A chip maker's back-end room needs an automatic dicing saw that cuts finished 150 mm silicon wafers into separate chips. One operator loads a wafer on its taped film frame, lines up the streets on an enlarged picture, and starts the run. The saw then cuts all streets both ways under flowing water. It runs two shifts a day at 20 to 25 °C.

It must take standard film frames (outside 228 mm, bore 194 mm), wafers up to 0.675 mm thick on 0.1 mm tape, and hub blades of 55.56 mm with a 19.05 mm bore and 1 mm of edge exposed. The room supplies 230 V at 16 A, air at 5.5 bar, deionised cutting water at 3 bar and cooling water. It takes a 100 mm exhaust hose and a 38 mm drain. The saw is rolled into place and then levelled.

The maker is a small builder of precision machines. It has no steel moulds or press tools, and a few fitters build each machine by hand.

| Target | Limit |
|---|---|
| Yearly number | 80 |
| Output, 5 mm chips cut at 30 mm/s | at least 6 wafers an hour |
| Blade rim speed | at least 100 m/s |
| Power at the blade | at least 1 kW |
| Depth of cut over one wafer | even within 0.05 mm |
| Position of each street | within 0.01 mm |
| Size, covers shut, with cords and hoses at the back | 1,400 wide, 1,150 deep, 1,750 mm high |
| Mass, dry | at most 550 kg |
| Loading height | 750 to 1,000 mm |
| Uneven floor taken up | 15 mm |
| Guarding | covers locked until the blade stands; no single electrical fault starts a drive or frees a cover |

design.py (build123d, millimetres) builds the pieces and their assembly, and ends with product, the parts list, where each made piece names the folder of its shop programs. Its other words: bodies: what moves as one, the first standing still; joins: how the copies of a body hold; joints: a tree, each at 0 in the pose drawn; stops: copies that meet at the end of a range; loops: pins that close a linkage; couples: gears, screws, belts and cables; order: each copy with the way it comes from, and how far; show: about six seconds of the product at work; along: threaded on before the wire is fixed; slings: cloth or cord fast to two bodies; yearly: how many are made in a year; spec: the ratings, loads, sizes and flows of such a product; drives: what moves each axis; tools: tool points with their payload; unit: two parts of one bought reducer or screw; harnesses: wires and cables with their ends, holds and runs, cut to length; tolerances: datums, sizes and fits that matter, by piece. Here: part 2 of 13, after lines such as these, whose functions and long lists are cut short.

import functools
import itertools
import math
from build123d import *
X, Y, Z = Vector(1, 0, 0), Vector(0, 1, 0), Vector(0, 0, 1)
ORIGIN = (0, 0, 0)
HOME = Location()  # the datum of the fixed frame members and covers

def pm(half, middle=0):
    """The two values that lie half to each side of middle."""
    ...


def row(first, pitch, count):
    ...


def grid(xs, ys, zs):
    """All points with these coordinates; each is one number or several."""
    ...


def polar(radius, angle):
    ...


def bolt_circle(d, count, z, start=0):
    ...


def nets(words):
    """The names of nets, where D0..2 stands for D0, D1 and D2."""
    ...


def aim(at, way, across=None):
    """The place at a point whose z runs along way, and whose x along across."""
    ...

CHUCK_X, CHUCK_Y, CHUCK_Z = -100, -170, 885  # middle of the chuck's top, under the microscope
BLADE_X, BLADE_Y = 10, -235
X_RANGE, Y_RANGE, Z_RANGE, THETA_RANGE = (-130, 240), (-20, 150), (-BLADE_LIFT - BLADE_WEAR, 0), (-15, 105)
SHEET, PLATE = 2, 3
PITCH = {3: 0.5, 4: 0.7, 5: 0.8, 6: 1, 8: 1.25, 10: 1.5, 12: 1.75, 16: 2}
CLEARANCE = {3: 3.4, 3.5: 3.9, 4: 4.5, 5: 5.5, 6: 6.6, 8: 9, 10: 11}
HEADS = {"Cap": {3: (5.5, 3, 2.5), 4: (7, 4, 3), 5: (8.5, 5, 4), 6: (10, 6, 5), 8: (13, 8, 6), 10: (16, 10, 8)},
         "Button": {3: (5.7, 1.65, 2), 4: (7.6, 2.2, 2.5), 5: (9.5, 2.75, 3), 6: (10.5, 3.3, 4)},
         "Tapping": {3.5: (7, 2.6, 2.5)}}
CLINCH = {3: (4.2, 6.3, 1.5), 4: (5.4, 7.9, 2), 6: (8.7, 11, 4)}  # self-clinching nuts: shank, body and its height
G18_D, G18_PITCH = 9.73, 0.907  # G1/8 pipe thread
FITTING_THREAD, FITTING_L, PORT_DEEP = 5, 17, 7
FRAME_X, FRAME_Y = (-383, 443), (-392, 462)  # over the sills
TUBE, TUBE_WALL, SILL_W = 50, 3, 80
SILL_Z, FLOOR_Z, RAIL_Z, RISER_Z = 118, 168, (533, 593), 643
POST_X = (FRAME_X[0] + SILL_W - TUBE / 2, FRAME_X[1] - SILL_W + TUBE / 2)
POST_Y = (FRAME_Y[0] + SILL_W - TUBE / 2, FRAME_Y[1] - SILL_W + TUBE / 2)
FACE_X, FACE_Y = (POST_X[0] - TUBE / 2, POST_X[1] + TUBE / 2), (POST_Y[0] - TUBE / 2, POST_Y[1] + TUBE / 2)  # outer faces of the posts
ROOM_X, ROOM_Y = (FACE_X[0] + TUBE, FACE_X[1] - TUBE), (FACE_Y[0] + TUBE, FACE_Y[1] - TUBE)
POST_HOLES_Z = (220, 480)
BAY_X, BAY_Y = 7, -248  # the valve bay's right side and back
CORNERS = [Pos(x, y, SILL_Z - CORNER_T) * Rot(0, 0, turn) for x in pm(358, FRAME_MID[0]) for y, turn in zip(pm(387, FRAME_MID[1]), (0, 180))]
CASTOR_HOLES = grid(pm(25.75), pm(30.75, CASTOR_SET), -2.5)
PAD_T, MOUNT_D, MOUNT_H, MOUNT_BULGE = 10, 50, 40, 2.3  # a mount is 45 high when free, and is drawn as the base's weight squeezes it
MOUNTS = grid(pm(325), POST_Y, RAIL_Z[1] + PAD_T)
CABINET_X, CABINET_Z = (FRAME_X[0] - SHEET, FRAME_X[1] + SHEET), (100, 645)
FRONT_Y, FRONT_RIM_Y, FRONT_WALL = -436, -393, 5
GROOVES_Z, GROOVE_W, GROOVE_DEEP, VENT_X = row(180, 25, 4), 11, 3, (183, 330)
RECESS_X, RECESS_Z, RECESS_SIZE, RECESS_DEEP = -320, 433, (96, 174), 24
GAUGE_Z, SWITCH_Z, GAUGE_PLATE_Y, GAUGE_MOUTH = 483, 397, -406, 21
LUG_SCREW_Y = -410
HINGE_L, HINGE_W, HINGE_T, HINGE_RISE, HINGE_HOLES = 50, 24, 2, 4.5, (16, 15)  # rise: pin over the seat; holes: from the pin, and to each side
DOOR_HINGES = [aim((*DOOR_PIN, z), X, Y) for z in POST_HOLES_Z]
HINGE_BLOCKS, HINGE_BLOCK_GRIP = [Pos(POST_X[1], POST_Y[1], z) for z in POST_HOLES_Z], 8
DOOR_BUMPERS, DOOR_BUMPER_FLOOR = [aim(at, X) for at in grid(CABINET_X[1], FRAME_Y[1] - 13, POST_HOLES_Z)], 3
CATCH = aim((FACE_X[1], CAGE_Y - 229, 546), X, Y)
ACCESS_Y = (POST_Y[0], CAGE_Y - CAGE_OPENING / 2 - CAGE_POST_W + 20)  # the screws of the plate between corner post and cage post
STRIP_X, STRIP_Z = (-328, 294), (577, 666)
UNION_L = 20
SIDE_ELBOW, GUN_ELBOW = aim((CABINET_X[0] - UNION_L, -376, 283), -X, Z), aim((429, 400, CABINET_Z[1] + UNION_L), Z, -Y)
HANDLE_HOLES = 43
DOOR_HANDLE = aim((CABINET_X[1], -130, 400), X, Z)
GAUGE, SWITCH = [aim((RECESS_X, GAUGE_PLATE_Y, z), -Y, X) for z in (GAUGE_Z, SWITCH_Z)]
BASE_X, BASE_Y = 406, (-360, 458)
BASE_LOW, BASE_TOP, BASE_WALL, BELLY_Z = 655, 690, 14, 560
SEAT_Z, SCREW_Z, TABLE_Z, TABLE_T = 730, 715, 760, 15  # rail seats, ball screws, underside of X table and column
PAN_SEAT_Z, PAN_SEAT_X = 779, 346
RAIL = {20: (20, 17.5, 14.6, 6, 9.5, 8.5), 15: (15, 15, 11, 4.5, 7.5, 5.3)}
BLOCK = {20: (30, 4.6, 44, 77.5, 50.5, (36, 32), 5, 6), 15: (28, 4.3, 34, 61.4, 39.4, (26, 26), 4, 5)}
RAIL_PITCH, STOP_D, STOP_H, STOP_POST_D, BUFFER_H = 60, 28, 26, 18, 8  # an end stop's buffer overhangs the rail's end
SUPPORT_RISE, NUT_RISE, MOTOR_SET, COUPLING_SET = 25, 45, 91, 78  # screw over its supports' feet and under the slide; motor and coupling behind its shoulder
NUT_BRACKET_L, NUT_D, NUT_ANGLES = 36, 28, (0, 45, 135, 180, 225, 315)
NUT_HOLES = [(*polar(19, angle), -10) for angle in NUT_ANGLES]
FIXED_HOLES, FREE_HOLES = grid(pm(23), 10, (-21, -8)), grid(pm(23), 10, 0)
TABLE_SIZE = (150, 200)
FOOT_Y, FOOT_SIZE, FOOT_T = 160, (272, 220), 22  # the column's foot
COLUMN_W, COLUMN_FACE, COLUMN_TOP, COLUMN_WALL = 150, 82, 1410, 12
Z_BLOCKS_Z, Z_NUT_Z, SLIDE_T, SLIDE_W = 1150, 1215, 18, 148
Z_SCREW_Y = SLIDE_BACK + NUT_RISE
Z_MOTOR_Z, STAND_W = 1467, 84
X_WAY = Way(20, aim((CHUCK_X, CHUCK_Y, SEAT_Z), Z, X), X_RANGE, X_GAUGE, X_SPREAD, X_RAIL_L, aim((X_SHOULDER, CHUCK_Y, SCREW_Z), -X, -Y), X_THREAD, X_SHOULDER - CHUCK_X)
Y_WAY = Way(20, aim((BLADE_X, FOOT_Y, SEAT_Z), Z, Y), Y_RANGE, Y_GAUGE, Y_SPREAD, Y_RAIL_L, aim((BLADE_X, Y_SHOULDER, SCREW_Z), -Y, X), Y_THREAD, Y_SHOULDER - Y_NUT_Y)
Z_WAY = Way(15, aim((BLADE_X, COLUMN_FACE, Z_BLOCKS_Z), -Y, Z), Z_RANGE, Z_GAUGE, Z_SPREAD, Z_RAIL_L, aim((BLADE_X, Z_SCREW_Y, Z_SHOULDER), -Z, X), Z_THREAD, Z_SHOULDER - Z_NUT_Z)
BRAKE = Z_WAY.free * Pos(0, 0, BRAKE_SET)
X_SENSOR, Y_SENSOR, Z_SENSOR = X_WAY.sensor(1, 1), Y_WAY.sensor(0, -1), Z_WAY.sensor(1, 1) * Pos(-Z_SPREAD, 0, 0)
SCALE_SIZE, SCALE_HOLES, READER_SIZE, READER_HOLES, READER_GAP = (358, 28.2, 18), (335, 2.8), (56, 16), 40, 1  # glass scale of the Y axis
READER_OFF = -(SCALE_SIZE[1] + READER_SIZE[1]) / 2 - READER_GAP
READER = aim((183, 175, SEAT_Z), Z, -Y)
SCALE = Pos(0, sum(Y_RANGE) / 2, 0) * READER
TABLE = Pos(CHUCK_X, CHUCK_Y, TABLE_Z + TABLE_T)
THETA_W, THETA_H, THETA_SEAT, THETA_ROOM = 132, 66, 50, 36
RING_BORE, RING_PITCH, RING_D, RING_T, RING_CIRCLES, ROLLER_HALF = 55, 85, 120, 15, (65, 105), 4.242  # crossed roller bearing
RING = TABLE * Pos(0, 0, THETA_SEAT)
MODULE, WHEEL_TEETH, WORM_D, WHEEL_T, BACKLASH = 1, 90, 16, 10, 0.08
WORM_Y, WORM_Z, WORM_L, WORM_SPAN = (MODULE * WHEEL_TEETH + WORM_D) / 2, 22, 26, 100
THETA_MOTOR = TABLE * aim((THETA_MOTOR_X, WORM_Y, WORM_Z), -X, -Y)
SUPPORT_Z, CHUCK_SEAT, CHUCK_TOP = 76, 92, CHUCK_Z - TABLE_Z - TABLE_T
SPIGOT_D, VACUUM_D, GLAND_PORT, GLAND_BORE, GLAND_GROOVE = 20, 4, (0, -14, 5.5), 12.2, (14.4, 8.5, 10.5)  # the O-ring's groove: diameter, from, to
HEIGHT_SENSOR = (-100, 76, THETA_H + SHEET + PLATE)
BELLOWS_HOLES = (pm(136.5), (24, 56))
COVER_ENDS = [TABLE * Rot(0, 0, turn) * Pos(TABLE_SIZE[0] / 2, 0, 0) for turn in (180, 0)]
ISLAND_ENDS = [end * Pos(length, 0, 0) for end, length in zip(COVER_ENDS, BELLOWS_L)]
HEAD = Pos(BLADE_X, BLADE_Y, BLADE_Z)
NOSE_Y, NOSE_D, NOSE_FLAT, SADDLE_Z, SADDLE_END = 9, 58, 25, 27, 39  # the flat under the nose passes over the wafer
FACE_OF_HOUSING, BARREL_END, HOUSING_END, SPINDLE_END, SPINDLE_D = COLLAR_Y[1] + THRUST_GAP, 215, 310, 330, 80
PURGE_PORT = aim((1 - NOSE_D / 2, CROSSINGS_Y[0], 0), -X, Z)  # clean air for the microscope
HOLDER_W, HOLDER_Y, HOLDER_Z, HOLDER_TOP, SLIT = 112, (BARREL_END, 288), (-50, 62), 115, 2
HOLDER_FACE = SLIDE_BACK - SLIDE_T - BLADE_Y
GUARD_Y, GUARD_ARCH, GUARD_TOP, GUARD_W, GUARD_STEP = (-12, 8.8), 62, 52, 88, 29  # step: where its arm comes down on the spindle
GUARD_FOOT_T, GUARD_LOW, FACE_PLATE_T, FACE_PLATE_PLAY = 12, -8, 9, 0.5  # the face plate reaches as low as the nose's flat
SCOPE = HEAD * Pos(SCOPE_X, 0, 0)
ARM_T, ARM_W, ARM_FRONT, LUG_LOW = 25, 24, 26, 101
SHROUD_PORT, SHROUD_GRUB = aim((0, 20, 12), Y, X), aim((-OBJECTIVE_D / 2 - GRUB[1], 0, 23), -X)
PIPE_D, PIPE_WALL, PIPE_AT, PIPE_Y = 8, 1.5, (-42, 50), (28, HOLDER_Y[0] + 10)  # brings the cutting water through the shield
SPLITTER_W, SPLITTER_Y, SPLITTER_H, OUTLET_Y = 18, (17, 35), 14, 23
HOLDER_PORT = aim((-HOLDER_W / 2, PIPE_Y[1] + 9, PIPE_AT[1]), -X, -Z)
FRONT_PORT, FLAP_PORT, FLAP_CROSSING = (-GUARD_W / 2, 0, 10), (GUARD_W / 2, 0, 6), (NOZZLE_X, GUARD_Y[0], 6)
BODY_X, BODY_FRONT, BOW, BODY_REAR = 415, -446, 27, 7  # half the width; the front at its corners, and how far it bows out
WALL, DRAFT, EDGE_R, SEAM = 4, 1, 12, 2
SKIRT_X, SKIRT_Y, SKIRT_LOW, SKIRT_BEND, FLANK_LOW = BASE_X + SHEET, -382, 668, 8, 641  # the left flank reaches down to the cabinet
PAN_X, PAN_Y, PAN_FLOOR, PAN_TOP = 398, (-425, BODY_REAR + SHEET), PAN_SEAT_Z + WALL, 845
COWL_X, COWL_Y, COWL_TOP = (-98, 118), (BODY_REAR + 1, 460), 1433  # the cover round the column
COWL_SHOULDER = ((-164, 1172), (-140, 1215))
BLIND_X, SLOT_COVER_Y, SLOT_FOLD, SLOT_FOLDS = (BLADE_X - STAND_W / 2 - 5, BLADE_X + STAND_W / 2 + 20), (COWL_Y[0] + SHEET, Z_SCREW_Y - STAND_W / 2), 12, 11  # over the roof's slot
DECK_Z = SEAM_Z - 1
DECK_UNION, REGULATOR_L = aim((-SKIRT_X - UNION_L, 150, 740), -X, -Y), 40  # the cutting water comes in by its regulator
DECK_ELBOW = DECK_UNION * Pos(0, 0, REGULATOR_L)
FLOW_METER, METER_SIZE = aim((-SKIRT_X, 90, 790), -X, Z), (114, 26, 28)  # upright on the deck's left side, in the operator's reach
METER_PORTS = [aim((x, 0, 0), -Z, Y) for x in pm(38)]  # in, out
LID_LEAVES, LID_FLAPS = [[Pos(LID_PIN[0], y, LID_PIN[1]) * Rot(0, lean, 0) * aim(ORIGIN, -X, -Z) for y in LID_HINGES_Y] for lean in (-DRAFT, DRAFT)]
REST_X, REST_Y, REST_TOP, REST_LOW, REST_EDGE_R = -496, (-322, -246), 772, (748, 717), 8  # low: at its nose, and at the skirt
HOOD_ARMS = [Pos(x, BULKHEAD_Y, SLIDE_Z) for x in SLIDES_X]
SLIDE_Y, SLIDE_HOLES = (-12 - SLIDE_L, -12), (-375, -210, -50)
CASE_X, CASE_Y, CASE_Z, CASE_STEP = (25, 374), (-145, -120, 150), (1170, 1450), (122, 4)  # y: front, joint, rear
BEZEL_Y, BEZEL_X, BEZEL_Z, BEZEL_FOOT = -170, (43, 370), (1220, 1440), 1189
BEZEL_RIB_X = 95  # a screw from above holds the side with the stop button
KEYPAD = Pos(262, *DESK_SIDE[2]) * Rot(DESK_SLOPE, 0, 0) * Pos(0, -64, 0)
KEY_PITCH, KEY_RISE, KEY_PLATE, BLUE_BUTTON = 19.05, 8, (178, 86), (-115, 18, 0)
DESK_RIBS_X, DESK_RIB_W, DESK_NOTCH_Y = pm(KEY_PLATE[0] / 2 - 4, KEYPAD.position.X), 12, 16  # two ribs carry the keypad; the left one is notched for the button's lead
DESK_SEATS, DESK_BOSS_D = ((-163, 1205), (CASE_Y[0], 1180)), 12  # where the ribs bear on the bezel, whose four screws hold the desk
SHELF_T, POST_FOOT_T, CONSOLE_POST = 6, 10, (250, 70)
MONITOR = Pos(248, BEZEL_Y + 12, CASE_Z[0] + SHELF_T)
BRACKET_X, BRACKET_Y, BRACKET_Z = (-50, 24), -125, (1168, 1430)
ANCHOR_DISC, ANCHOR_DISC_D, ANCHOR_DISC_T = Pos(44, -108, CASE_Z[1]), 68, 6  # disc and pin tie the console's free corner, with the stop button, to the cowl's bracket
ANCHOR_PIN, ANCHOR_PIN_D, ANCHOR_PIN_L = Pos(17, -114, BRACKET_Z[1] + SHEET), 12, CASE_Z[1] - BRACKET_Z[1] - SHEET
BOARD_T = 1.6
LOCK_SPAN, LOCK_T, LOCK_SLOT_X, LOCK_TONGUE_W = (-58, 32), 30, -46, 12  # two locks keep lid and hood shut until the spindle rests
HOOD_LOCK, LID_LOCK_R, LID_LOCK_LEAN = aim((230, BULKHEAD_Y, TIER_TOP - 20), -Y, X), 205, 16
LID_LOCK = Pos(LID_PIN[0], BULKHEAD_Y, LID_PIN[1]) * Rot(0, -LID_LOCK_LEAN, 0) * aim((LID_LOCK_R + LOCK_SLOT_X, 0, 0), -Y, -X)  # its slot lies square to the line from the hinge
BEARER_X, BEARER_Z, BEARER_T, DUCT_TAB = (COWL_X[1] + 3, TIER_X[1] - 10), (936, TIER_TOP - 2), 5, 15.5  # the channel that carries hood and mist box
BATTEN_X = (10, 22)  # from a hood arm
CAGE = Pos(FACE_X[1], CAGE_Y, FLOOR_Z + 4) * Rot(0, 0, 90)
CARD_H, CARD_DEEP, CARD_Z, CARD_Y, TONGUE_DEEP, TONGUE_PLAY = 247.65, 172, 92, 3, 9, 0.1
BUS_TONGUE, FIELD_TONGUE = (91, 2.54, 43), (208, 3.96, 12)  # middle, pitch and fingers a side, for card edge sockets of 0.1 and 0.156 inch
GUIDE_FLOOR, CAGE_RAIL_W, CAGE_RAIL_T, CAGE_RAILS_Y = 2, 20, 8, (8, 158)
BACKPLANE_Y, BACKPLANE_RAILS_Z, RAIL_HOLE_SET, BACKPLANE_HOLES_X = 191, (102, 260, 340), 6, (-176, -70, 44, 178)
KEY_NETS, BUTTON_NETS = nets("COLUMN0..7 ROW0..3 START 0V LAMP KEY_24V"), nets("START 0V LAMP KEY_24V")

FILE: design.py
CAMERA_NETS, PICTURE_NETS, MONITOR_NETS = nets("CAMERA_12V 0V HD VD"), nets("PICTURE 0V"), nets("SCREEN 0V MONITOR_24V 0V")
RIBBON_NETS = [net for line in (*KEY_NETS, *4 * ["0V"]) for net in (line, "0V")]
# The middles of the boards' headers
RIBBON_HEADER, VIDEO_HEADER, RIBBON_SOCKET = (177.36, 14.52), (52, 34), (-176.5, CARD_Z + BUS_TONGUE[0])
KEY_HEADERS = ((0, KEY_PITCH + 1), (-3 * KEY_PITCH, KEY_PITCH + 1))  # upright, in the lane between two rows of pegs
REAR_HEADERS = {"5 V": (44, 119, 0), "24 V": (80.5, 218.5, 90), "36 V": (146.5, 228.7, -90), "console": (-140, 118, 0),
                **{f"fan {n}": (x, 118, 0) for n, x in enumerate((-95, 0, 122, -108), 1)}}  # on the backplane, with their turns
DIVIDER_X, TRAY_Z, FILTER_Y, FILTER_H = 34, 62, (-14, 12), 68
CAGE_FANS = [CAGE * Pos(x, 95, TRAY_Z) * Rot(180, 0, 0) for x in (-122, 0, 122)]
FAN_SIZE, FAN_T, FAN_HOLES = 120, 25, grid(pm(52.5), pm(52.5), 25)

# ---- Valve bay
VALVE_PLATE_T, MANIFOLD_T = 8, 34
MANIFOLD_Y = (BAY_Y - VALVE_PLATE_T - MANIFOLD_T, BAY_Y - VALVE_PLATE_T)
AIR_BLOCK, WATER_BLOCK = ((-226, -150), (334, 448)), ((-222, -144), (280, 333))
VACUUM_BLOCK = ((-218, 176), (-136, 176), (-136, 279), (-224, 279, 4.5), (-224, 293), (-262, 293), (-262, 246), (-218, 246, 4.5))
PASSAGE_D, NEAR, FAR = 4.2, 11, 22  # the drillings, and their two levels under the front face
CAVITY = (14, 8, 14)  # a valve's thread, its depth, and the floor on which the valve's nose seats
NEEDLES_X, NEEDLES_Z = row(-215, 22, 3), 427
AIR_VALVE, WATER_VALVE, BLOW_VALVE, HOLD_VALVE = (-200, 353), (-168, 299), (-199, 226), (-199, 192)
AIR_SWITCH, CHUCK_SWITCH, VACUUM_SWITCH = (NEEDLES_X[2], 388), (-160, BLOW_VALVE[1]), (-245, 268)
GUN_RETURN, BLOW_RETURN, EJECTOR_RETURN_Z, CHUCK_GALLERY_Z, SIDE_STEP = (-166, 358), (-196, 256), 378, 254, 3


def front_port(at, turn=0):
    return aim((at[0], MANIFOLD_Y[0], at[1]), -Y, X) * Rot(0, 0, turn)


def side_port(x, z, level, way, mouth=-Y):
    return aim((x, MANIFOLD_Y[0] + level, z), way, mouth)


VALVES = [front_port(at) for at in (AIR_VALVE, WATER_VALVE, BLOW_VALVE, HOLD_VALVE)]
NEEDLE_VALVES = [front_port((x, NEEDLES_Z), turn) for x, turn in zip(NEEDLES_X, (200, 250, 325))]  # ejector, blow-off, air gun
PRESSURE_SWITCHES, VACUUM_SWITCHES = [front_port(AIR_SWITCH), front_port(CHUCK_SWITCH, 90)], [front_port(VACUUM_SWITCH)]
TEE, TEE_ARM = aim((-50, -322, 412), (0.5, 0, 0.85), (-0.85, 0, 0.5)), 20
HOSE_UNIONS, HOSE_UNION_L, HOSE_UNION_D = [aim((-120, -332, 480), (-3, 0, 2)), aim((-43, -360, 336), (-10, 0, -1))], 40, 20  # they hang in the hoses to the air and water manifolds
BAY_RAIL, DIN_L, TOP_HAT, MINI_RAIL = aim((-88, BAY_Y, 315), -Y, Z), 280, (35, 27, 7.5), (15, 10.5, 5.5)  # EN 60715: over the brims, over the crown, height
MINI_TERMINAL, MINI_ENTRY = (8, 32, 21, 18, 29), (4, 12)  # width, length, length of its top, two heights; the pitch and height of its two wire entries a side
BAY_COLOURS, BAY_FIRST_Z = ("bggbgoooggog", "oogggoggbbgb"), (432, 288)  # the two groups from the top: blue, grey, orange
BAY_ROW = [(z, colour) for colours, first in zip(BAY_COLOURS, BAY_FIRST_Z) for z, colour in zip(row(first, -MINI_TERMINAL[0], len(colours)), colours)]
END_CLAMPS_Z = [first - MINI_TERMINAL[0] * k for colours, first in zip(BAY_COLOURS, BAY_FIRST_Z) for k in (-1, len(colours))]
TRAP, EJECTOR = [aim((x, BAY_Y + PLATE, 400), Y, -X) for x in (-150, -268)]  # behind the bay's wall
TRAP_PORTS = [aim(way * 20 + Z * 24, way, (0, 1, 0.5)) for way in (X, -X)]  # from the chuck, to the manifold
EJECTOR_PORTS = [aim((0, 28, 15), Y, Z), aim((10, 10, 15), X, Z)]  # air, vacuum
TRAP_DRAIN, EJECTOR_EXHAUST = aim((0, -102, 24), -Y), aim((0, -66, 15), -Y)  # push-in mouths

# ---- Power and services
DECK_OF_CABINET = FLOOR_Z + PLATE
CHASSIS_X, CHASSIS_Y, CHASSIS_TOP = (38, 356), (FACE_Y[0], -130), 430
CHASSIS_HANDLES = [aim((x, CHASSIS_Y[0], 300), -Y, Z) for x in (CHASSIS_X[0] + 16, CHASSIS_X[1] - 16)]
CHASSIS_FAN = aim((sum(VENT_X) / 2, CHASSIS_Y[0] + SHEET, 245), Y, X)
INVERTER = aim((135, CHASSIS_Y[1] - SHEET - PLATE, 310), -Y, X)
SAFETY_RAIL, SAFETY_RAIL_L = INVERTER * Pos(135, 0, 0), 160
MAINS_X, MAINS_Y, MAINS_TOP = (-230, 170), 265, 510
SPLASH_X, SPLASH_Y, SPLASH_Z, SPLASH_DRAIN = (-250, -100), (215, 335, 440), (MAINS_TOP + 4, MAINS_TOP + 12), (-180, 371, DECK_OF_CABINET)  # y: the roof's edge, the wall, the wing's end
MAINS_RAIL = aim((0, MAINS_Y + PLATE, 420), Y, -X)
WIRE_DUCTS, WIRE_DUCT, DUCT_WALL, DUCT_PITCH = [MAINS_RAIL * Pos(0, y, 0) for y in (77, -70)], (300, 25, 40), 1.5, 20  # over and under the rail
SUPPLIES = [aim((x, MAINS_Y, 300), -Y, Z) for x in (-160, -30, 100)]
SUPPLY_HOLES, SUPPLY_TERMINALS = grid(pm(75), pm(25), 0), grid(99, row(-38, 9.5, 9), 17)  # L, N, earth, three minus, three plus
TRANSFORMER, CORE_H, TAG_BLOCK = Pos(-150, 20, DECK_OF_CABINET), 150, (50, 30, 20)
REAR_Y = FRAME_Y[1] + SHEET
INLETS = grid(row(-270, 45, 4), REAR_Y + UNION_L, 240)  # air, cutting water, cooling water in and out
UNIONS = [SIDE_ELBOW, GUN_ELBOW, DECK_UNION, *[aim(at, Y) for at in INLETS]]
FLOW_SWITCHES, FLOW_SWITCH_L = [aim(at, Y, X) for at in INLETS[1::2]], 52  # on the cutting water's way in, and the cooling water's way out
FLOW_SOCKET, FLOW_SOCKET_L = aim((0, 0, 34), -Y), 20
MAINS_GLAND, ISOLATOR = grid(300, REAR_Y, (240, 330))
AIR_UNIT = aim((-200, REAR_Y, 430), Y, -X)
AIR_UNIT_PORTS = [aim(way * 62 + Z * 25, way, -Y) for way in (-X, X)]  # in, out
BACKPLANE = CAGE * aim((0, BACKPLANE_Y + BOARD_T, 0), -Y, X)
BACKPLANE_RAILS = [CAGE * Pos(0, BACKPLANE_Y + BOARD_T + CAGE_RAIL_T / 2, z) * Rot(turn, 0, 0) for z, turn in zip(BACKPLANE_RAILS_Z, (180, 0, 180))]
TERMINALS, BREAKER, CONTACTOR = (36, 44, 36, 42, 6), (35.6, 85, 51, 75, 2), (45, 85, 75, 104, 4)  # width, length, two heights, terminals a side
SAFETY_RELAY, STANDSTILL = (112.5, 99, 75, 114, 25), (22.5, 99, 75, 114, 4)


def rail_holes(length):
    return grid(pm(length / 2 - 8), 0, 1)


def on_bay_rail(z):
    return BAY_RAIL * Pos(z - BAY_RAIL.position.Z, 0, 0)


def bay_terminals(colour):
    """The places of the terminals of one colour, by their height."""
    return {z: on_bay_rail(z) for z, letter in BAY_ROW if letter == colour[0].lower()}


RAIL_PLACES = {**{name: MAINS_RAIL * Pos(x, 0, 0) for name, x in (("Breaker", -120), ("Contactor", -70), ("Control breaker", 0), ("Grey terminals", 40), ("Blue terminals", 80), ("Earth terminals", 122))},
               "Standstill monitor": SAFETY_RAIL * Pos(-SAFETY_RELAY[0] / 2 - 0.25, 0, 0), "Safety relay": SAFETY_RAIL * Pos(STANDSTILL[0] / 2 + 0.25, 0, 0)}
EARTH_STUDS, STUD_COLLAR = [*grid((300, 200), 345, DECK_OF_CABINET), (310, 300, BASE_TOP)], 4  # for the cord, the terminals, and the base, which stands on rubber
PANEL_STUDS = [aim((RECESS_X + 24, GAUGE_PLATE_Y + SHEET, 446), Y), aim((POST_X[0] + 12, FACE_Y[0], 320), -Y),  # each panel that carries a mains switch has its own lead to a post
               aim((240, FRAME_Y[1], 198), -Y), aim((ROOM_X[1], POST_Y[1], 198), -X)]

# ---- Hose fittings, by the line that each takes. An elbow's mouth looks along the x of its place
ELBOWS = {
    "side": SIDE_ELBOW, "gun": GUN_ELBOW, "deck": DECK_ELBOW,
    "air in": side_port(AIR_BLOCK[0][1], NEEDLES_Z, FAR, X, Z), "gun air": side_port(AIR_BLOCK[0][1], GUN_RETURN[1], FAR, X),
    "water in": side_port(WATER_BLOCK[0][1], WATER_VALVE[1], FAR, X), "chuck line": side_port(VACUUM_BLOCK[1][0], CHUCK_GALLERY_Z, FAR, X),
    "trap out": TRAP * TRAP_PORTS[1], "ejector air": EJECTOR * EJECTOR_PORTS[0], "ejector vacuum": EJECTOR * EJECTOR_PORTS[1],
    "filtered air": AIR_UNIT * AIR_UNIT_PORTS[1], "rear air": aim(INLETS[0], Y, Z), "holder": HEAD * HOLDER_PORT, "meter out": FLOW_METER * METER_PORTS[1]}
HOSE_FITTINGS = {
    "air out": side_port(AIR_BLOCK[0][0], AIR_VALVE[1], NEAR, -X), "water out": side_port(WATER_BLOCK[0][0], WATER_VALVE[1] + SIDE_STEP, NEAR, -X),
    "vacuum in": side_port(VACUUM_BLOCK[0][0], HOLD_VALVE[1], NEAR, -X), "shop air": AIR_UNIT * AIR_UNIT_PORTS[0], "meter in": FLOW_METER * METER_PORTS[0]}
SMALL_ELBOWS = {"ejector return": side_port(AIR_BLOCK[0][0], EJECTOR_RETURN_Z, FAR, -X, (0, -1, 0.6)), "gun return": front_port(GUN_RETURN), "blow return": front_port(BLOW_RETURN, 110),
                "splitter left": HEAD * aim((PIPE_AT[0] - SPLITTER_W / 2, OUTLET_Y, PIPE_AT[1]), -X, -Y), "shroud": SCOPE * SHROUD_PORT}
SMALL_FITTINGS = {
    "flap": HEAD * aim(FLAP_PORT, X), "gauge line": side_port(VACUUM_BLOCK[1][0], BLOW_VALVE[1], FAR, X),
    "gland": TABLE * aim(GLAND_PORT, -Y, X), "purge": HEAD * PURGE_PORT}
THROTTLES = {"front nozzle": HEAD * aim(FRONT_PORT, -X, -Y), "splitter right": HEAD * aim((PIPE_AT[0] + SPLITTER_W / 2, OUTLET_Y, PIPE_AT[1]), X, Z)}  # they share the water between front jet and side jets
MANIFOLD_PLUGS = [side_port(*port) for port in (
    (AIR_SWITCH[0], AIR_BLOCK[1][1], FAR, Z), (AIR_VALVE[0], AIR_BLOCK[1][0], FAR, -Z),
    (HOLD_VALVE[0], VACUUM_BLOCK[0][1], FAR, -Z), (VACUUM_SWITCH[0], VACUUM_BLOCK[4][1], FAR, Z), (BLOW_RETURN[0], VACUUM_BLOCK[2][1], NEAR, Z))]

# ---- Cable ways and kerbs
LINK, LINK_WALL, TONGUE_L, CHAIN_LUG = 20, 2, 26, 9


class Chain:
    """A drag chain. place: the mouth of its fixed end, x toward the bend, z toward the moving run."""

    def __init__(self, place, wide, high, radius, travel):
        self.place, self.wide, self.high, self.radius = place, wide, high, radius
        self.moved = sum(travel) / 2  # the moving end's mouth, as drawn
        self.run = travel[1] / 2 + LINK  # the middle of the bend
        self.end = place * Pos(self.moved, 0, 2 * radius)


X_CHAIN = Chain(aim((CHUCK_X - TABLE_SIZE[0] / 2 + 10 + sum(X_RANGE) / 2, -365, BASE_TOP + 12), Y, -X), 24, 15, 38, X_RANGE)  # lies on its side
Y_CHAIN = Chain(aim((-196, FOOT_Y - 20 + sum(Y_RANGE) / 2, BASE_TOP), Z, -Y), 108, 18, 60, Y_RANGE)
Y_CARRIER_TOP, CARRIER_SET = 2 * Y_CHAIN.radius, 28  # over the base; its holds behind the chain's mouth
SOCKET_RISE, SOCKET_PITCH, SOCKET_L = 24, 34, 20
SOCKET_BRACKETS = [Pos(x, y, BASE_TOP) * Rot(0, 0, turn) for x, y, turn in ((120, -326, -90), (290, 412, -90), (-170, 400, 0), (-240, 400, 0))]  # their sockets look to -y
SOCKET_HOLES = [bracket * aim((x, 0, SOCKET_RISE), -Y) for bracket in SOCKET_BRACKETS for x in pm(SOCKET_PITCH / 2)]
SMALL_SOCKETS = [SOCKET_HOLES[k] for k in (2, 4, 1, 0, 3)]  # Y, Z and theta motors, the table's sensors, X and Y home
LARGE_SOCKETS = [aim((SKIRT_X, 150, 730), X), SOCKET_HOLES[5]]  # X, spindle
SIGNAL_SOCKETS = SOCKET_HOLES[6:]  # Y scale; brake and the column's sensors
CABLE_HOLES = [(*at, BASE_TOP) for at in ((-205, 330), (240, 320), (220, -310), (-150, 15), CONSOLE_POST, (-360, 330))]  # down to the cabinet
HOSE_HOLE, POST_BORE, KERB_H = (-223, 280, BASE_TOP), 32, 8
KERB_W, HOLDER_PAD = 8, 6  # kerbs make a tray of the base's rear half; the hoses' holder stands on a pad, so that they clear theirs
SPOUT, SPOUT_SIZE = Pos(-355, BASE_Y[1], BASE_TOP - 4), (60, 40, 20)  # that tray's outlet, behind the cabinet: it passes 2 L/min at a depth of 5
DECK_HOLE_D, DECK_GROMMETS = 14, [Pos(*at, DECK_Z - SHEET) for at in ((round(LID_LOCK.position.X), 23), CABLE_HOLES[-1][:2], (-280, 365))]  # the lid's lock, the lamp's cord, the light guide
PANEL_GROMMET = aim((INLETS[2][0], FRAME_Y[1], 310), Y)  # the flow switches' leads
DRAIN_GROMMETS = [aim((x, FRAME_Y[1], 195), Y) for x in (-260, -285)]  # the trap's drain, the ejector's exhaust
WALL_HOLE_D, WALL_GROMMETS = 22, [aim((BAY_X, -285, BAY_RAIL.position.Z), X), aim((-205, MAINS_Y, 445), Y)]
LOOM_BARS_X, LOOM_BAR_W, LACING_PITCH = (-110, 65, 135), 20, 20  # under the cross rails: for cables that cross, for the motors' loom, for the signals' loom
TIE_H, TIE_PITCH = 5, 120
HOSE_SEATS, SEAT_RISE = (-17, -9, 9, 17), 6  # of a hose holder
HOSE_BORES = {4: 2.5, 6: 4, 8: 6}
HOSE_LANE, LANE_PITCH = -31, 15  # across the Y chain
SENSOR_LANE, Z_LANE, CAMERA_LANE, SPINDLE_LANE = row(1, LANE_PITCH, 4)
FIXED_TIES = {"ledge": aim((429, -110, CABINET_Z[1]), Z, Y), "x chain": X_CHAIN.place * aim((-TONGUE_L - 12, -X_CHAIN.wide / 2, 13), Y, X),
              **{f"{name} lane": Y_CHAIN.place * Pos(-TONGUE_L - 12, lane, 0) for name, lane in (("sensor", SENSOR_LANE), ("z", Z_LANE), ("camera", CAMERA_LANE), ("spindle", SPINDLE_LANE))},
              "vacuum": aim((178, -348, BASE_TOP), Z, (1, 0.5, 0)), **{f"homes {n}": aim((208, y, BASE_TOP), Z, Y) for n, y in enumerate((150, 290), 1)}}
TABLE_TIES = {"table": TABLE * Pos(42, -77, 0)}
STAND_TIES = {"stand": aim((BLADE_X + STAND_W / 2, Z_SCREW_Y - 28, COLUMN_TOP + 34), X, -Z)}
FACE_TIES = {"face": aim((BLADE_X - 38, COLUMN_FACE, 1002), -Y, -X)}
FLANK_TIES = {name: aim((BLADE_X - COLUMN_W / 2, y, z), -X, way) for name, y, z, way in (
    ("z top", 148, 1290, Y - 2 * Z), ("z upper", 168, 1140, -Z), ("z lower", 190, 980, -Z), ("sensors", 150, 985, -Z), ("scope", 225, 975, -Z), ("water", 115, 890, Y))}
FOOT_TIES = {f"foot {n}": aim((x, FOOT_Y + FOOT_SIZE[1] / 2, TABLE_Z + FOOT_T / 2), Y, X) for n, x in enumerate(pm(-90, BLADE_X), 1)}
FRAME_TIES = {**{f"front rail {n}": aim((x, ROOM_Y[0], sum(RAIL_Z) / 2), Y, X) for n, x in enumerate((130, -90), 1)},
              **{f"rear rail {n}": aim((x, FACE_Y[1], sum(RAIL_Z) / 2), Y, X) for n, x in enumerate(row(-150, 245, 3), 1)}}
PANEL_TIES = {"panel": aim((CABINET_X[0], -335, 520), -X, (0, 0.4, 1))}
LOOM_TIES = {  # by the face that carries them
    "floor": {f"floor {n}": aim((*at, DECK_OF_CABINET), Z, way) for n, (at, way) in enumerate((((-275, 190), Y), ((-275, 0), Y), ((-295, -170), (1, 2, 0)), ((-20, -140), (1, -1, 0)),
                                                                                            *[((-302, y), Y) for y in row(-80, 190, 3)]), 1)},
    "left rail": {"left rail": aim((FACE_X[0], CABLE_HOLES[-1][1], sum(RAIL_Z) / 2), -X, Z)},
    "bay side": {"bay side": aim((BAY_X + PLATE, -265, 420), X, Z)},
    "mains plate": {f"{kind} {n}": aim((x, MAINS_Y, z), -Y, X) for kind, xs, z in (("ac", (-170, -45, 85), 445), ("dc", (-110, 20), 468)) for n, x in enumerate(xs, 1)},
    "skirt": {"skirt": aim((-SKIRT_X, -170, FLANK_LOW + 8), -X, Y)},
    "rear panel": {"rear panel": aim((PANEL_GROMMET.position.X, FRAME_Y[1], 370), -Y, Z)},
    "shelf": {name: Pos(*CONSOLE_POST, CASE_Z[0] + SHELF_T) * Rot(0, 0, turn) * Pos(58, 0, 0) for name, turn in (("shelf left", 180), ("shelf right", 25))}}
TIES = FIXED_TIES | TABLE_TIES | STAND_TIES | FACE_TIES | FLANK_TIES | FOOT_TIES | FRAME_TIES | PANEL_TIES | {name: at for ties in LOOM_TIES.values() for name, at in ties.items()}
HOSE_HOLDERS = {"rail front": aim((POST_X[0], -90, RAIL_Z[0]), -Z, Y), "rail rear": aim((POST_X[0], 170, RAIL_Z[0]), -Z, Y),
                "base": Y_CHAIN.place * Pos(-TONGUE_L - 10, HOSE_LANE, HOLDER_PAD), "carrier": Y_CHAIN.place * Pos(Y_CHAIN.moved - CARRIER_SET, HOSE_LANE, Y_CARRIER_TOP)}


# ======== Features. Each works on the part that is being built.
ADD, CUT, KEEP = Mode.ADD, Mode.SUBTRACT, Mode.INTERSECT
ON_BASE = (Align.CENTER, Align.CENTER, Align.MIN)


def prism(axis, span, corners, mode=ADD):
    """Extrudes an outline of corners (u, v) or (u, v, radius) over span. u, v are y, z along X; x, z along Y; x, y along Z."""
    plane = Plane.YZ.offset(min(span)) if axis == X else Plane.XZ.offset(-min(span)) if axis == Y else Plane.XY.offset(min(span))
    with BuildSketch(plane) as outline:
        Polygon(*[corner[:2] for corner in corners], align=None)
        for u, v, radius in (corner for corner in corners if len(corner) == 3 and corner[2]):
            fillet(outline.vertices().sort_by_distance((u, v, 0))[0], radius)
    extrude(outline.sketch, amount=max(span) - min(span), dir=axis, mode=mode)


def block(xs, ys, zs, mode=ADD, r=0, axis=Z):
    """A box between limits; its edges along axis have the radius r."""
    span, us, vs = (xs, ys, zs) if axis == X else (ys, xs, zs) if axis == Y else (zs, xs, ys)
    prism(axis, span, [(us[i], vs[k], r) for i, k in ((0, 0), (1, 0), (1, 1), (0, 1))], mode)


def blocks(size, middles, mode=ADD):
    """A pattern of like boxes."""
    with Locations(*middles):
        Box(*size, mode=mode)


def rods(d, starts, way, length, mode=ADD):
    """A cylinder from one point, or from each of a list."""
    with Locations(*[aim(start, way) for start in (starts if isinstance(starts, list) else [starts])]):
        Cylinder(d / 2, length, align=ON_BASE, mode=mode)


def bores(d, starts, way, depth):
    rods(d, starts, way, depth, CUT)


def revolved(profile, way=Z, at=ORIGIN, mode=ADD):
    """Revolves a profile of (diameter, length along way), closed along the axis."""
    plane = Plane(aim(at, way))
    corners = [(0, profile[0][1]), *[(d / 2, z) for d, z in profile], (0, profile[-1][1])]
    with BuildSketch(Plane(plane.origin, plane.x_dir, -plane.y_dir)) as half:
        Polygon(*dict.fromkeys(corners), align=None)
    revolve(half.sketch, Axis(plane.origin, plane.z_dir), mode=mode)


def stepped(start, steps, way=Z, at=ORIGIN, mode=ADD):
    """A turned shape from start, in steps of (diameter, where it ends) or (diameter, where it ends, chamfer at its start, chamfer at its end)."""
    profile, flare = [], 2 if mode == CUT else -2
    for d, end, *leads in steps:
        first, last = leads or (0, 0)
        profile += [(d + flare * first, start), (d, start + first), (d, end - last), (d + flare * last, end)]
        start = end
    revolved(profile, way, at, mode)


def drilled(d, starts, way, depth):
    """A blind hole with the drill's point, from one point or from each of a list."""
    for start in starts if isinstance(starts, list) else [starts]:
        revolved([(d, 0), (d, depth), (0, depth + 0.3 * d)], way, start, CUT)


def core_d(d, pitch):
    return round(d - pitch, 1)


def threaded(d, pitch, starts, way, depth):
    """A blind tapped hole; its core is drilled two pitches deeper."""
    drilled(core_d(d, pitch), starts, way, depth + 2 * pitch)
    bores(d, starts, way, depth)

def port(place, d=G18_D, length=0):
    """A G1/8 or M5 port whose mouth is at place, and the passage that is drilled on from it."""
    inward = -Plane(place).z_dir
    threaded(d, PITCH.get(d, G18_PITCH), place.position, inward, PORT_DEEP if d == G18_D else FITTING_THREAD + 1)
    if length:
        drilled(PASSAGE_D, place.position, inward, length)


def hexagon(flats, at, way, length, mode=ADD):
    with BuildSketch(Plane(aim(at, way))) as outline:
        RegularPolygon(flats / 2, 6, major_radius=False)
    extrude(outline.sketch, amount=length, mode=mode)


def shifted(points, by, closed=False):
    """A polyline moved to its left, with mitred corners."""
    line = [Vector(*point[:2]) for point in points]
    normals = [Z.cross(b - a).normalized() for a, b in zip(line, line[1:] + line[:1] * closed)]
    pairs = zip(normals[-1:] + normals, normals) if closed else zip(normals[:1] + normals, normals + normals[-1:])
    return [tuple(point + (a + b) * (by / (1 + a.dot(b))))[:2] for point, (a, b) in zip(line, pairs)]


def folded(axis, span, points, t=SHEET, inside=None):
    """Sheet bent along a polyline. The metal lies to its left; the inside radius is one thickness, unless it is given."""
    line, inside = [Vector(*point) for point in points], inside or t
    lefts = [(b - a).cross(c - b).Z > 0 for a, b, c in zip(line, line[1:], line[2:])]
    near = zip(points, [0, *[inside + t if left else inside for left in lefts], 0])
    far = zip(shifted(points, t), [0, *[inside if left else inside + t for left in lefts], 0])
    prism(axis, span, [(*point, r) for point, r in [*near, *reversed(list(far))]])


def box_tube(xs, ys, zs, axis):
    block(xs, ys, zs, r=2 * TUBE_WALL, axis=axis)
    room = [span if way == axis else (min(span) + TUBE_WALL, max(span) - TUBE_WALL) for span, way in zip((xs, ys, zs), (X, Y, Z))]
    block(*room, CUT, r=TUBE_WALL, axis=axis)


def bent(d, wall, points, radius):
    """Tube, or rod if wall is 0, bent through points."""
    with BuildLine() as path:
        FilletPolyline(*points, radius=radius)
    with BuildSketch(Plane(points[0], z_dir=Vector(points[1]) - Vector(points[0]))) as section:
        Circle(d / 2)
        if wall:
            Circle(d / 2 - wall, mode=CUT)
    sweep(section.sketch, path.wire())


class Screws:
    """A group of like screws. Their heads bear at the points given in frame, and look along way; grip is what they pass before their thread.
    sheet: the thickness of a sheet too thin to be tapped, which has nuts clinched into its back."""
    stock, nut_stock = {}, {}

    def __init__(self, kind, d, length, grip, way, points, frame=HOME, sheet=0):
        self.kind, self.d, self.length, self.grip = kind, d, length, grip
        self.places = [frame * aim(point, way) for point in points]
        self.way = Plane(self.places[0]).z_dir
        alike = Screws.stock.setdefault((kind, d, length), [])
        self.names = [f"{kind} screw {d}x{length}-{len(alike) + k + 1}" for k in range(len(points))]
        alike += self.places
        seats, nuts = [place * aim(Z * -(grip + sheet), -Z) for place in self.places if sheet], Screws.nut_stock.setdefault(d, [])
        self.nuts = [f"Clinch nut M{d}-{len(nuts) + k + 1}" for k in range(len(seats))]
        nuts += seats

    def seen_from(self, datum):
        return [datum.inverse() * place for place in self.places]


def counterbore(group):
    return math.ceil(HEADS[group.kind][group.d][0] + 1)


def cleared(*groups, datum=HOME, sink=0):
    """Clearance holes for screws, in a piece that stands at datum; sink is the depth of their counterbores."""
    for group in groups:
        with BuildPart(mode=Mode.PRIVATE) as drill:
            head = (counterbore(group), sink) if sink else (CLEARANCE[group.d], 0.5)
            stepped(-group.grip - 0.5, [(CLEARANCE[group.d], 0), head])
        with Locations(*group.seen_from(datum)):
            add(drill.part, mode=CUT)


def tapped(*groups, datum=HOME):
    """Tapped holes for screws, with run-out and drill point; pilot holes for those that cut their own thread, and plain ones for clinch nuts."""
    for group in groups:
        with BuildPart(mode=Mode.PRIVATE) as tap:
            if group.kind == "Tapping":
                stepped(-group.length - 1, [(0.8 * group.d, 0.5 - group.grip)])
            elif group.nuts:
                stepped(-group.length, [(CLINCH[group.d][0], 0.5 - group.grip)])
            else:
                pitch = PITCH[group.d]
                core, end = core_d(group.d, pitch), -group.length - 1.5 * pitch
                revolved([(0, end - 2 * pitch - 0.3 * core), (core, end - 2 * pitch), (core, end), (group.d, end), (group.d, 0.5 - group.grip)])
        with Locations(*group.seen_from(datum)):
            add(tap.part, mode=CUT)


# ======== Where the screws stand
# ---- Cabinet
CASTOR_SCREWS = Screws("Cap", 8, 12, 2.5, -Z, [(corner * Pos(*at)).position for corner in CORNERS for at in CASTOR_HOLES])
LUG_SCREWS = Screws("Button", 5, 10, PLATE, -Y, grid(POST_X, FACE_Y[0] - PLATE, POST_HOLES_Z))
FRONT_SCREWS = [Screws("Button", 5, 10, FRONT_WALL, way, grid(x, LUG_SCREW_Y, POST_HOLES_Z)) for x, way in zip(CABINET_X, (-X, X))]
LEFT_PANEL_SCREWS = Screws("Button", 5, 10, SHEET, -X, grid(CABINET_X[0], POST_Y, POST_HOLES_Z))
REAR_PANEL_SCREWS = Screws("Button", 5, 10, SHEET, Y, grid((POST_X[0], FACE_X[1]), FRAME_Y[1] + SHEET, POST_HOLES_Z))
HINGE_BLOCK_SCREWS = [Screws("Cap", 5, 12, HINGE_BLOCK_GRIP, way, [place.position + way * (TUBE / 2 + HINGE_BLOCK_GRIP) for place in HINGE_BLOCKS]) for way in (X, Y)]
DOOR_BUMPER_SCREWS = Screws("Button", 4, 10, DOOR_BUMPER_FLOOR + SHEET, X, [place.position + X * DOOR_BUMPER_FLOOR for place in DOOR_BUMPERS])
STILE_HINGE_SCREWS, DOOR_HINGE_SCREWS = [
    Screws("Button", 4, length, grip, X, [(hinge * Pos(x, y, HINGE_T - HINGE_RISE)).position for hinge in DOOR_HINGES for y in pm(HINGE_HOLES[1])], sheet=sheet)
    for x, length, grip, sheet in ((HINGE_HOLES[0], 10, HINGE_T + SHEET, 0), (-HINGE_HOLES[0], 6, HINGE_T, SHEET))]
CATCH_SCREWS = Screws("Button", 4, 6, SHEET, Z, grid(pm(38), 0, SHEET), CATCH)
ACCESS_SCREWS = Screws("Button", 5, 10, SHEET, X, grid(FACE_X[1] + SHEET, ACCESS_Y, POST_HOLES_Z))
LEDGE_SCREWS = Screws("Button", 5, 10, SHEET, Z, grid(POST_X[1], (-200, 80, 360), CABINET_Z[1]))
STRIP_SCREWS = Screws("Button", 4, 6, SHEET, -Y, grid((-250, 0, 250), FACE_Y[0] - SHEET, STRIP_Z[0] + 6))
GAUGE_PLATE_SCREWS = Screws("Button", 5, 10, SHEET, -Y, grid(pm(15, RECESS_X + 5), FACE_Y[0] - SHEET, 562))
DOOR_HANDLE_SCREWS = Screws("Button", 4, 6, SHEET, Z, grid(pm(HANDLE_HOLES), 0, SHEET), DOOR_HANDLE, sheet=SHEET)
SWITCH_SCREWS = Screws("Button", 3, 8, 4, Z, grid(0, pm(29.5), 4), SWITCH, sheet=SHEET)

# ---- Axes


class WayScrews:
    """The screws of one linear axis; thick is the slide's thickness, and the heads over the nut are sunk so far into it."""

    def __init__(self, way, thick, block_l, sunk=7):
        high, _, _, _, _, (along, across), d, deep = BLOCK[way.size]
        seat, grip = RAIL[way.size][1] - RAIL[way.size][5], block_l - deep + 1
        up = Plane(way.slide).z_dir
        self.rails = Screws("Cap", d, 20, seat, up, [(rail * Pos(x, 0, seat)).position for rail in way.rails for x in way.rail_holes])
        self.blocks = Screws("Cap", d, block_l, grip, up, [(place * Pos(at)).position for place in way.blocks for at in grid(pm(along / 2), pm(across / 2), high + grip)])
        self.stops = Screws("Cap", 8, 30, STOP_H - 8, up, [(stop * Pos(0, 0, STOP_H - 8)).position for stop in way.stops])
        self.fixed = Screws("Cap", 6, 45, 35, Y, FIXED_HOLES, way.screw)
        self.free = Screws("Cap", 6, 45, 35, Y, FREE_HOLES, way.free)
        self.nut = Screws("Cap", 5, 20, 10, -Z, NUT_HOLES, way.nut)
        self.bracket = Screws("Cap", 6, 20 if sunk else 30, thick - sunk, Y, grid(pm(20), NUT_RISE + thick - sunk, pm(10, NUT_BRACKET_L / 2)), way.nut)


X_SCREWS, Y_SCREWS, Z_SCREWS = WayScrews(X_WAY, TABLE_T, 12), WayScrews(Y_WAY, FOOT_T, 20, sunk=0), WayScrews(Z_WAY, SLIDE_T, 16)
X_MOTOR_SCREWS = Screws("Cap", 5, 16, 7, -Z, grid(pm(33), pm(33), -7), X_WAY.motor)
Y_MOTOR_SCREWS = Screws("Cap", 4, 12, 5, -Z, grid(pm(23.57), pm(23.57), -5), Y_WAY.motor)  # NEMA 23
Z_MOTOR_SCREWS = Screws("Cap", 5, 16, 6, -Z, grid(pm(34.8), pm(34.8), -6), Z_WAY.motor)  # NEMA 34
Y_BRACKET_SCREWS = Screws("Cap", 6, 20, 10, Y, grid(pm(38), 10 - SUPPORT_RISE, (10, 30)), Y_WAY.motor)
STAND_SCREWS = Screws("Cap", 5, 20, 10, Z, grid(pm(18, BLADE_X), Z_SCREW_Y + 32, COLUMN_TOP + 10))
BRAKE_PLATE_SCREWS = Screws("Cap", 6, 45, 35, Y, grid(pm(24), 10, 6), BRAKE)
BRAKE_SCREWS = Screws("Cap", 3, 30, 24, Z, bolt_circle(32, 3, 36, 90), BRAKE)
SENSOR_BRACKET_SCREWS = Screws("Button", 4, 10, PLATE, Z, [(sensor * Pos(x, BASE_TOP + PLATE - sensor.position.Z, -25)).position for sensor in (X_SENSOR, Y_SENSOR) for x in pm(9)])
SENSOR_PLATE_SCREWS = Screws("Button", 4, 10, PLATE, -X, grid(BLADE_X - COLUMN_W / 2 - PLATE, COLUMN_FACE + 10, pm(9, Z_SENSOR.position.Z)))
SCALE_SCREWS = Screws("Cap", 4, 25, SCALE_SIZE[2], Z, grid(pm(SCALE_HOLES[0] / 2), SCALE_HOLES[1], SCALE_SIZE[2]), SCALE)
READER_SCREWS = Screws("Cap", 4, 25, SCALE_SIZE[2], Z, grid(pm(READER_HOLES / 2), READER_OFF, SCALE_SIZE[2]), READER)
READER_BRACKET_SCREWS = Screws("Button", 4, 10, PLATE, X, grid(BLADE_X + FOOT_SIZE[0] / 2 + PLATE, pm(18, READER.position.Y), TABLE_Z + FOOT_T / 2))

# ---- Rotary table and chuck
THETA_SCREWS = Screws("Cap", 6, 55, 43, Z, grid(pm(59), pm(33), 43), TABLE)
RING_SCREWS = Screws("Cap", 5, 16, 9.6, Z, bolt_circle(RING_CIRCLES[1], 8, 9.6, 22.5), RING)
SHAFT_SCREWS = Screws("Cap", 5, 16, 5, Z, bolt_circle(RING_CIRCLES[0], 8, RING_T + 5), RING)
WHEEL_SCREWS = Screws("Cap", 4, 16, WHEEL_T, -Z, bolt_circle(29, 4, WORM_Z - WHEEL_T / 2), TABLE)
GLAND_SCREWS = Screws("Cap", 4, 16, 7, Z, grid(pm(24), 0, 7), TABLE)
WORM_BRACKET_SCREWS = Screws("Cap", 5, 20, 10, Z, grid((-42, 0, 42), 76, 10), TABLE)
WORM_COVER_SCREWS = Screws("Button", 4, 10, SHEET, Y, grid(pm(45), THETA_W / 2 + SHEET, (THETA_ROOM + THETA_SEAT) / 2), TABLE)
THETA_MOTOR_SCREWS = Screws("Cap", 3, 10, 6, Z, grid(pm(15.5), pm(15.5), 6), THETA_MOTOR)  # NEMA 17
WATER_COVER_SCREWS = Screws("Button", 4, 10, SHEET, Z, grid(pm(56), pm(56), THETA_H + SHEET), TABLE)
SENSOR_ARM_SCREWS = Screws("Button", 4, 6, PLATE, Z, grid((-66, -50), HEIGHT_SENSOR[1], HEIGHT_SENSOR[2]), TABLE)
SUPPORT_SCREWS = Screws("Cap", 5, 16, 9, Z, bolt_circle(40, 4, SUPPORT_Z + 9), TABLE)
CHUCK_SCREWS = Screws("Cap", 4, 12, 5, Z, bolt_circle(172, 4, CHUCK_SEAT + 5), TABLE)
CARRIER_SCREWS = Screws("Cap", 4, 16, 8, Z, bolt_circle(211, 4, CHUCK_SEAT + 8, 22.5), TABLE)
BASE_SCREWS = Screws("Cap", 10, 45, 35, Z, [(x, y, z + MOUNT_H + 35) for x, y, z in MOUNTS])
BELLOWS_TABLE_SCREWS = [Screws("Button", 4, 6, PLATE, X, grid(PLATE, *BELLOWS_HOLES), end) for end in COVER_ENDS]
BELLOWS_PAN_SCREWS = [Screws("Button", 4, 6, PLATE, -X, grid(-PLATE, *BELLOWS_HOLES), end) for end in ISLAND_ENDS]

# ---- Spindle, guard and microscope
THRUST_SCREWS = Screws("Cap", 3, 20, 14, -Y, [(x, FACE_OF_HOUSING - 14, z) for x, z, _ in bolt_circle(49, 4, 0, 45)], HEAD)
JACKET_SCREWS = Screws("Cap", 4, 30, 20, Y, [(x, SPINDLE_END, z) for x, z, _ in bolt_circle(72, 4, 0, 45)], HEAD)
CLAMP_SCREWS = Screws("Cap", 6, 45, 31, Z, grid(48, row(226, 17, 3), 30), HEAD)
HOLDER_SCREWS = Screws("Cap", 8, 40, 25, -Y, grid(pm(24), HOLDER_FACE - 25, (76, 102)), HEAD)
GUARD_SCREWS = Screws("Cap", 4, 16, GUARD_FOOT_T, Z, grid(pm(6), (GUARD_STEP + SADDLE_END) / 2, SADDLE_Z + GUARD_FOOT_T), HEAD)
FACE_PLATE_SCREWS = Screws("Cap", 4, 16, FACE_PLATE_T, -Y, [(x, GUARD_Y[0] - FACE_PLATE_T, z) for x, z in ((-33, 22), (-16, 34))], HEAD)
ARM_SCREWS = Screws("Cap", 6, 30, 18, Z, grid(pm(10), HOLDER_FACE - 12.5, HOLDER_TOP + 18), HEAD)
SCOPE_SCREWS = Screws("Cap", 4, 20, 10, -X, grid(-14, ARM_FRONT - 2, pm(6.5, HOLDER_TOP + ARM_T / 2)), SCOPE)

# ---- Upper covers and console
PAN_SCREWS = Screws("Cap", 5, 16, SHEET + WALL, Z, grid(pm(PAN_SEAT_X + 11), pm(75, CHUCK_Y), PAN_FLOOR + SHEET))
SKIRT_SCREWS, DECK_SCREWS = [[Screws("Button", 5, 10, SHEET, way, grid(way.X * SKIRT_X, ys, 679)) for way in (-X, X)] for ys in ((-300, -40), (50, 220, 380))]
SKIRT_FOOT_SCREWS = Screws("Tapping", 3.5, 9.5, SHEET, -X, grid(-SKIRT_X, (-335, -282), FLANK_LOW + 7))
REAR_SKIRT_SCREWS = Screws("Button", 5, 10, SHEET, Y, grid((-370, -160, 180, 370), BASE_Y[1] + SHEET, 679))
BULKHEAD_SCREWS = Screws("Button", 4, 6, SHEET, Y, grid((-370, -240, -150, 130, 250, 370), PAN_Y[1], 832))
HOOD_ARM_SCREWS = Screws("Cap", 5, 12, 2 * PLATE, -Y, [(arm * Pos(-14, -PLATE, z)).position for arm in HOOD_ARMS for z in row(-78, 42, 3)])
SLIDE_SCREWS = Screws("Button", 4, 6, PLATE, -X, [(arm * Pos(-PLATE, y, 0)).position for arm in HOOD_ARMS for y in SLIDE_HOLES])
BATTEN_SCREWS = Screws("Cap", 4, 16, 12, X, [(arm * Pos(BATTEN_X[1], y, 0)).position for arm in HOOD_ARMS for y in SLIDE_HOLES])
APRON_HINGE_SCREWS, LID_HINGE_SCREWS = [
    Screws("Button", 4, 10, HINGE_T + WALL, Plane(leaves[0]).z_dir, [(leaf * Pos(x, y, HINGE_T - HINGE_RISE)).position for leaf in leaves for y in pm(HINGE_HOLES[1])])
    for leaves, x in ((LID_LEAVES, HINGE_HOLES[0]), (LID_FLAPS, -HINGE_HOLES[0]))]
REST_SCREWS = Screws("Cap", 5, 20, 10 + SHEET, -X, grid(-SKIRT_X - 10, pm(20, sum(REST_Y) / 2), REST_TOP - 12))
COWL_SCREWS = [Screws("Button", 4, 6, SHEET, way, grid(x, (50, 235, 420), DECK_Z + 16), sheet=SHEET) for x, way in ((COWL_SHOULDER[0][0], -X), (COWL_X[1], X))]
METER_SCREWS = Screws("Button", 4, 10, SHEET, -Z, grid(pm(18), 0, -SHEET), FLOW_METER)
BLIND_SCREWS = Screws("Button", 4, 10, SHEET, Y, grid(pm(30, BLADE_X), Z_SCREW_Y + STAND_W / 2 + SHEET, COWL_TOP + 14))
SLOT_STAND_SCREWS = Screws("Button", 4, 10, SHEET, -Y, grid(pm(20, BLADE_X), SLOT_COVER_Y[1] - SHEET, COWL_TOP + SLOT_FOLD + 5))
SLOT_ROOF_SCREWS = Screws("Button", 4, 6, SHEET, Z, grid((BLIND_X[0] - 7, BLIND_X[1] + 7), SLOT_COVER_Y[0] + 7, COWL_TOP + SHEET))
CHEEK_SCREWS = Screws("Tapping", 3.5, 13, PLATE, Y, grid(-176, BODY_REAR, (990, 1070)))
DUCT_SCREWS = Screws("Cap", 5, 20, DUCT_TAB, Y, grid((356, 374), BODY_REAR + BEARER_T + DUCT_TAB, (1005, 1039)))
POST_SCREWS = Screws("Cap", 8, 30, POST_FOOT_T, Z, grid(pm(42, CONSOLE_POST[0]), pm(42, CONSOLE_POST[1]), BASE_TOP + POST_FOOT_T))
CASE_SCREWS = Screws("Tapping", 3.5, 19, SHELF_T, -Z, [(x, y, CASE_Z[0]) for x, y in ((110, -6), (364, -100), (132, 140), (364, 140))])
BEZEL_SCREWS = Screws("Tapping", 3.5, 9.5, PLATE - 0.5, X, grid(CASE_X[1] - 0.5, CASE_Y[1] + 8, (1200, 1305, 1410)))
BEZEL_TOP_SCREWS = Screws("Tapping", 3.5, 13, PLATE - 0.5, Z, [(BEZEL_RIB_X, CASE_Y[1] + 8, CASE_Z[1] - 0.5)])
MONITOR_SCREWS = Screws("Button", 5, 10, SHELF_T, -Z, grid(pm(90), (50, 170), -SHELF_T), MONITOR)
GLASS_SCREWS = Screws("Tapping", 3.5, 13, PLATE, -Y, grid((64, 353), BEZEL_Y, 1323))
KEY_PLATE_SCREWS = Screws("Tapping", 3.5, 19, KEY_RISE + BOARD_T, Z, grid(pm(84), pm(30), 0), KEYPAD)
BRACKET_STRIP_SCREWS = Screws("Button", 4, 6, SHEET, -Y, grid(15, BRACKET_Y - SHEET, (1214, 1360)), sheet=SHEET)
ANCHOR_FOOT_SCREWS = Screws("Button", 4, 10, SHEET, -Z, [(0, 0, -SHEET)], ANCHOR_PIN)
ANCHOR_HEAD_SCREWS = Screws("Button", 4, 10, PLATE, Z, [(0, 0, ANCHOR_PIN_L + PLATE)], ANCHOR_PIN)
ANCHOR_DISC_SCREWS = Screws("Tapping", 3.5, 13, PLATE, Z, [(*polar(22, angle), PLATE) for angle in (40, 105)], ANCHOR_DISC)
DESK_SCREWS = [Screws("Tapping", 3.5, length, grip, Y, grid(DESK_RIBS_X, y + grip, z)) for (y, z), length, grip in zip(DESK_SEATS, (19, 13), (8, PLATE))]
HOOD_LOCK_SCREWS, LID_LOCK_SCREWS = [Screws("Cap", 4, length, grip, Z, grid(pm(22), -3, LOCK_T), lock) for lock, length, grip in ((HOOD_LOCK, 40, LOCK_T + PLATE), (LID_LOCK, 35, LOCK_T))]
